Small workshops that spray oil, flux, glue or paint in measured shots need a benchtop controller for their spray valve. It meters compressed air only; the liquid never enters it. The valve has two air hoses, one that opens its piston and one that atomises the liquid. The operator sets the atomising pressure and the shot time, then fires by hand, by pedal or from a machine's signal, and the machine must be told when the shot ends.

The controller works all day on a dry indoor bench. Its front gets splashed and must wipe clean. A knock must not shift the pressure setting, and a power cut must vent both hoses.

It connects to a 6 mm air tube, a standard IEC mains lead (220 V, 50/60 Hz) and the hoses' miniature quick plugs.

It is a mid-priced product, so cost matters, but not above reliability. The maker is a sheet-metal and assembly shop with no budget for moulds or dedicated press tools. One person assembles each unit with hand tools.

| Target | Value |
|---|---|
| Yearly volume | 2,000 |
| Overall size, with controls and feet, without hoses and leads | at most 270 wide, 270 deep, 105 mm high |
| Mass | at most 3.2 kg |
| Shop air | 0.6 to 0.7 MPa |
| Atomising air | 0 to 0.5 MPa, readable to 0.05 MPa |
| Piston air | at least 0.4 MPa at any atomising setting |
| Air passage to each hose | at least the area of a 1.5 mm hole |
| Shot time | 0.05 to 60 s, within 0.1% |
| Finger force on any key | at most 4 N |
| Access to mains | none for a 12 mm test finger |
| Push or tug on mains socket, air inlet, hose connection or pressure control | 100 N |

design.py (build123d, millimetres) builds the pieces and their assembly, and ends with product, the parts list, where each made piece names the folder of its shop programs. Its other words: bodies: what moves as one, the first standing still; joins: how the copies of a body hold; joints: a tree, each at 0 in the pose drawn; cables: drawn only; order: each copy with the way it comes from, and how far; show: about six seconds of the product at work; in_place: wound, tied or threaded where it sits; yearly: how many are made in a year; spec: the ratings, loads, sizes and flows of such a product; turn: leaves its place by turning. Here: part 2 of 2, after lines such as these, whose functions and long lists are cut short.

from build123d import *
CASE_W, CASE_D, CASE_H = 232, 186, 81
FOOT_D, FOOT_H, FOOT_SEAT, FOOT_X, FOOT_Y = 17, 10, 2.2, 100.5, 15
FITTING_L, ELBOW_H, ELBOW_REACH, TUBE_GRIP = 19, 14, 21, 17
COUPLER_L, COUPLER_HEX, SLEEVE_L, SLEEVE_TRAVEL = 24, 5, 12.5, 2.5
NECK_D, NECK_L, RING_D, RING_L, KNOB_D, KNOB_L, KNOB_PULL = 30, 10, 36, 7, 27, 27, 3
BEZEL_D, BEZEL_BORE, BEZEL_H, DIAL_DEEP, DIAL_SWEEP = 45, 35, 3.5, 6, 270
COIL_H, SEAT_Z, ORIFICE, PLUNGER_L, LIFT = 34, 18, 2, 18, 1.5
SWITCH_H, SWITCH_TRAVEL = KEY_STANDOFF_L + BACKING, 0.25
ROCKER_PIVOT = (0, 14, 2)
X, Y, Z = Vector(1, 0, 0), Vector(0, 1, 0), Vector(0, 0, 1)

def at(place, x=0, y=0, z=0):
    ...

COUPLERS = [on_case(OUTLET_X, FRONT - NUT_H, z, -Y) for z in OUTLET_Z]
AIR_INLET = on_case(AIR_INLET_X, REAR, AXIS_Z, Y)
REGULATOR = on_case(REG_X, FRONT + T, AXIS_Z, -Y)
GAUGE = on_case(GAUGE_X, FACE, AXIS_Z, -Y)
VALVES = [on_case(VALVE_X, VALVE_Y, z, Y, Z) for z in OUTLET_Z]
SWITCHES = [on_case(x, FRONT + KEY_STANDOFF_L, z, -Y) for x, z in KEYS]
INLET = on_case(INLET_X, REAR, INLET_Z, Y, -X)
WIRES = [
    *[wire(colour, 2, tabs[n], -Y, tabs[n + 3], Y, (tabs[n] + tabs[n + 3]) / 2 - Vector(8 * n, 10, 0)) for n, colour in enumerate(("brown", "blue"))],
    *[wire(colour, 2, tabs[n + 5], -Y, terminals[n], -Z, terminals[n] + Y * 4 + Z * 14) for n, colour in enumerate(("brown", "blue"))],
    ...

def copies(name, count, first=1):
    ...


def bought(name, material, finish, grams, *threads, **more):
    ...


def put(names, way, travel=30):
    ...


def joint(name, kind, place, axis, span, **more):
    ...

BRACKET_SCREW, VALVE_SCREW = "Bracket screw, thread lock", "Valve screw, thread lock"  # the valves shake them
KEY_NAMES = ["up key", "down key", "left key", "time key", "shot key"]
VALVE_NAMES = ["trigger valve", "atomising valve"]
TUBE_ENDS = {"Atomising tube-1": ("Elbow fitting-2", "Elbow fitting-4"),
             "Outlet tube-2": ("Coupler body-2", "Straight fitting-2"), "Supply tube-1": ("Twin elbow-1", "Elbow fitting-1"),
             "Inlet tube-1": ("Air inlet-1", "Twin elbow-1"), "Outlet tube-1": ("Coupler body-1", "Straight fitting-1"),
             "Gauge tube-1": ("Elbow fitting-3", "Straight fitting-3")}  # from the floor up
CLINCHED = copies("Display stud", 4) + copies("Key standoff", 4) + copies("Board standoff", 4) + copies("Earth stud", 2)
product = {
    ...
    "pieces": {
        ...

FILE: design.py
        "Spacer sleeve": bought("round spacer M2.5 x 8, bore 2.7, outside 5, nylon", "pa6", "white plastic", 0.13),
        "Board standoff": {"bought": "STANDOFF M3x10"}, "Key standoff": {"bought": "STANDOFF M3x6"},
    },

    "bodies": {
        "frame": ["Chassis-1"], "knob": ["Regulator knob-1"], "pointer": ["Gauge pointer-1"], "power": ["Mains rocker-1"],
        **{name: [copy] for name, copy in zip(KEY_NAMES, copies("Key button", 5))},
        **{name: [copy] for name, copy in zip(VALVE_NAMES, copies("Valve plunger", 2))},
        "upper sleeve": ["Coupler sleeve-1"], "lower sleeve": ["Coupler sleeve-2"],
    },
    "joins": [
        ["Overlay backing-1", "Chassis-1", "glue"], ["Overlay-1", "Overlay backing-1", "glue"], ["Gauge bezel-1", "Gauge case-1", "crimp"],
        *[[copy, "Chassis-1", "press"] for copy in CLINCHED], ["Earth stud-3", "Cover-1", "press"],  # clinched: sheet flows into a groove
        *[[copy, "Key board-1", "solder"] for copy in copies("Key switch", 5) + ["Time lamp-1", "Shot lamp-1"]],
        *[[tube, end, "press"] for tube, ends in TUBE_ENDS.items() for end in ends],  # a collet grips and a lip seals
    ],
    "joints": [
        # It turns only while pulled out; pushed in, splines inside the regulator lock it
        joint("knob", "turn-slide", REGULATOR, -Y, {"slide": [0, KNOB_PULL], "turn": [-1800, 0]}, holds_by=["Regulator knob-1", "Regulator body-1"]),
        joint("pointer", "hinge", GAUGE, Y, [0, DIAL_SWEEP], holds_by="load"),
        joint("power", "hinge", INLET * Pos(ROCKER_PIVOT), Z, [0, 18]),
        *[joint(name, "slide", place, Y, [0, SWITCH_TRAVEL]) for name, place in zip(KEY_NAMES, SWITCHES)],  # the film over them bends too
        # A plunger lifts along its coil's axis, from the supply seat to the core, where it shuts the exhaust
        *[joint(name, "slide", place * Pos(0, 0, SEAT_Z), Plane(place).z_dir, [0, LIFT]) for name, place in zip(VALVE_NAMES, VALVES)],
        *[joint(name, "slide", place, Y, [0, SLEEVE_TRAVEL]) for name, place in zip(("upper sleeve", "lower sleeve"), COUPLERS)],
    ],
    "cables": WIRES,
    "order": [
        {"put": ["Chassis-1"]}, put(CLINCHED[:8], -Y), put(CLINCHED[8:], -Z),  # the maker clinches before the powder coat
        put(copies("Foot", 4), -Z), put(copies("Foot screw", 4), -Z),
        {"group": "overlay", "steps": [{"put": ["Overlay backing-1"]}, put(["Overlay-1"], -Y)]}, put(["@overlay"], -Y),
        *[step for n in (1, 2) for step in (
            {"group": f"coupler {n}", "steps": [{"put": [f"Coupler body-{n}", f"Coupler sleeve-{n}"]}, put([f"Coupler nut-{n}"], Y)]},
            put([f"@coupler {n}"], -Y))],
        put(copies("Panel washer", 2), Y), put(copies("Panel nut", 2), Y),
        put(["Air inlet-1"], Y), put(["Panel washer-3"], -Y), put(["Panel nut-3"], -Y),
        {"group": "gauge", "steps": [{"put": [f"Gauge {part}-1" for part in ("case", "bezel", "lens", "dial", "pointer")] + copies("Dial screw", 2)},
                                     put(["Straight fitting-3"], Y)]},
        put(["@gauge"], -Y, 60), put(["Gauge clamp-1"], Y, 55), put(copies("Clamp nut", 2), Y),
        {"group": "regulator", "steps": [{"put": ["Regulator body-1", "Regulator knob-1"]},
                                         put(["Elbow fitting-1"], -X), put(["Elbow fitting-2"], X), put(["Elbow fitting-3"], Z)]},
        {"put": ["@regulator"], "path": [[0, 50, 0], [0, 0, 90]]}, put(["Ring nut-1"], -Y, 45),
        {"group": "keys", "steps": [{"put": ["Key board-1"]}, *[put([f"Key switch-{n}", f"Key button-{n}"], -Y) for n in range(1, 6)],
                                    put(["Time lamp-1", "Shot lamp-1"], -Y)]},
        put(["@keys"], Y), put(copies("Key board screw", 4), Y),
        put(copies("Spacer sleeve", 4), Y), put(["Display board-1", "Display bezel-1", "Display screen-1"], Y), put(copies("Display nut", 4), Y),
        {"group": "valves", "steps": [
            {"put": ["Valve bracket-1"]}, *[put([f"Valve {part}-{n}" for part in ("body", "coil", "plunger")], Y) for n in (1, 2)],
            put(copies(VALVE_SCREW, 4), -Y), put(copies("Straight fitting", 2), -X), put(["Elbow fitting-4"], X), put(["Twin elbow-1"], X)]},
        {"put": ["@valves"], "path": [[0, -10, 0], [0, 0, 90]]}, put(copies(BRACKET_SCREW, 2), -Z), put(copies("Silencer", 2), Y),
        put(copies("Earth washer", 2), Z), put(copies("Earth lug", 2), Z), put(["Earth lug-4"], Z), put(copies("Earth nut", 2), Z),
        put(["Power supply-1"], Z, 90), put(copies("Supply washer", 2), -Z), put(copies("Supply screw", 2), -Z),
        put(["Control board-1"], Z, 90), put(copies("Board screw", 4), Z),
        put(["Mains inlet-1", "Mains rocker-1"], Y, 40), put(copies("Inlet screw", 2), Y),
        put(["Pedal socket-1", "Signal socket-1"], -Y), put(copies("Socket nut", 2), Y),
        *[{"put": [tube], "in_place": "threaded"} for tube in TUBE_ENDS],  # flexed, and pushed in end by end
        {"group": "cover", "steps": [{"put": ["Cover-1"]}, put(["Earth stud-3"], -X), *[put([f"Earth {part}-3"], X) for part in ("washer", "lug", "nut")]]},
        put(["@cover"], Z, 90), put(copies("Cover screw", 2, 7), Y), put(copies("Cover screw", 3), -X), put(copies("Cover screw", 3, 4), X),
    ],
    "show": [
        {"move": {"power": 18}, "seconds": 0.3}, {"light": True, "seconds": 0.5},
        {"move": {"knob.slide": KNOB_PULL}, "seconds": 0.4}, {"move": {"knob.turn": -1260, "pointer": 113}, "seconds": 2.4},
        {"move": {"knob.slide": 0}, "seconds": 0.4}, {"move": {"shot key": SWITCH_TRAVEL, "atomising valve": LIFT}, "seconds": 0.3},
        {"move": {"shot key": 0, "trigger valve": LIFT, "pointer": 100}, "seconds": 0.6}, {"move": {"trigger valve": 0}, "seconds": 0.6},
        {"move": {"atomising valve": 0, "pointer": 113}, "seconds": 0.5},
    ],
    "spec": {
        "size": [CASE_W, None, CASE_H + FOOT_H], "grams": 2700, "volts": 220, "watts": 15,
        "loads": [*[{"in": copy, "bar": 7} for copy in copies("Coupler body", 2) + ["Air inlet-1"]],
                  {"on": "Mains inlet-1", "newtons": 100, "way": list(-Y)}, {"on": "Air inlet-1", "newtons": 100, "way": list(Y)},
                  {"on": "Coupler body-1", "newtons": 100, "way": list(-Z)}, {"on": "Regulator body-1", "newtons": 100, "way": list(Y)}],
        "flows": [{"of": "air", "bar": 7, "in": list(at(AIR_INLET, z=FITTING_L - 3)), "out": list(at(place, z=COUPLER_L - 3)),
                   "open": {name: LIFT}, "shut": {name: 0}, "bore": 1.5} for name, place in zip(VALVE_NAMES, COUPLERS)],
    },
}
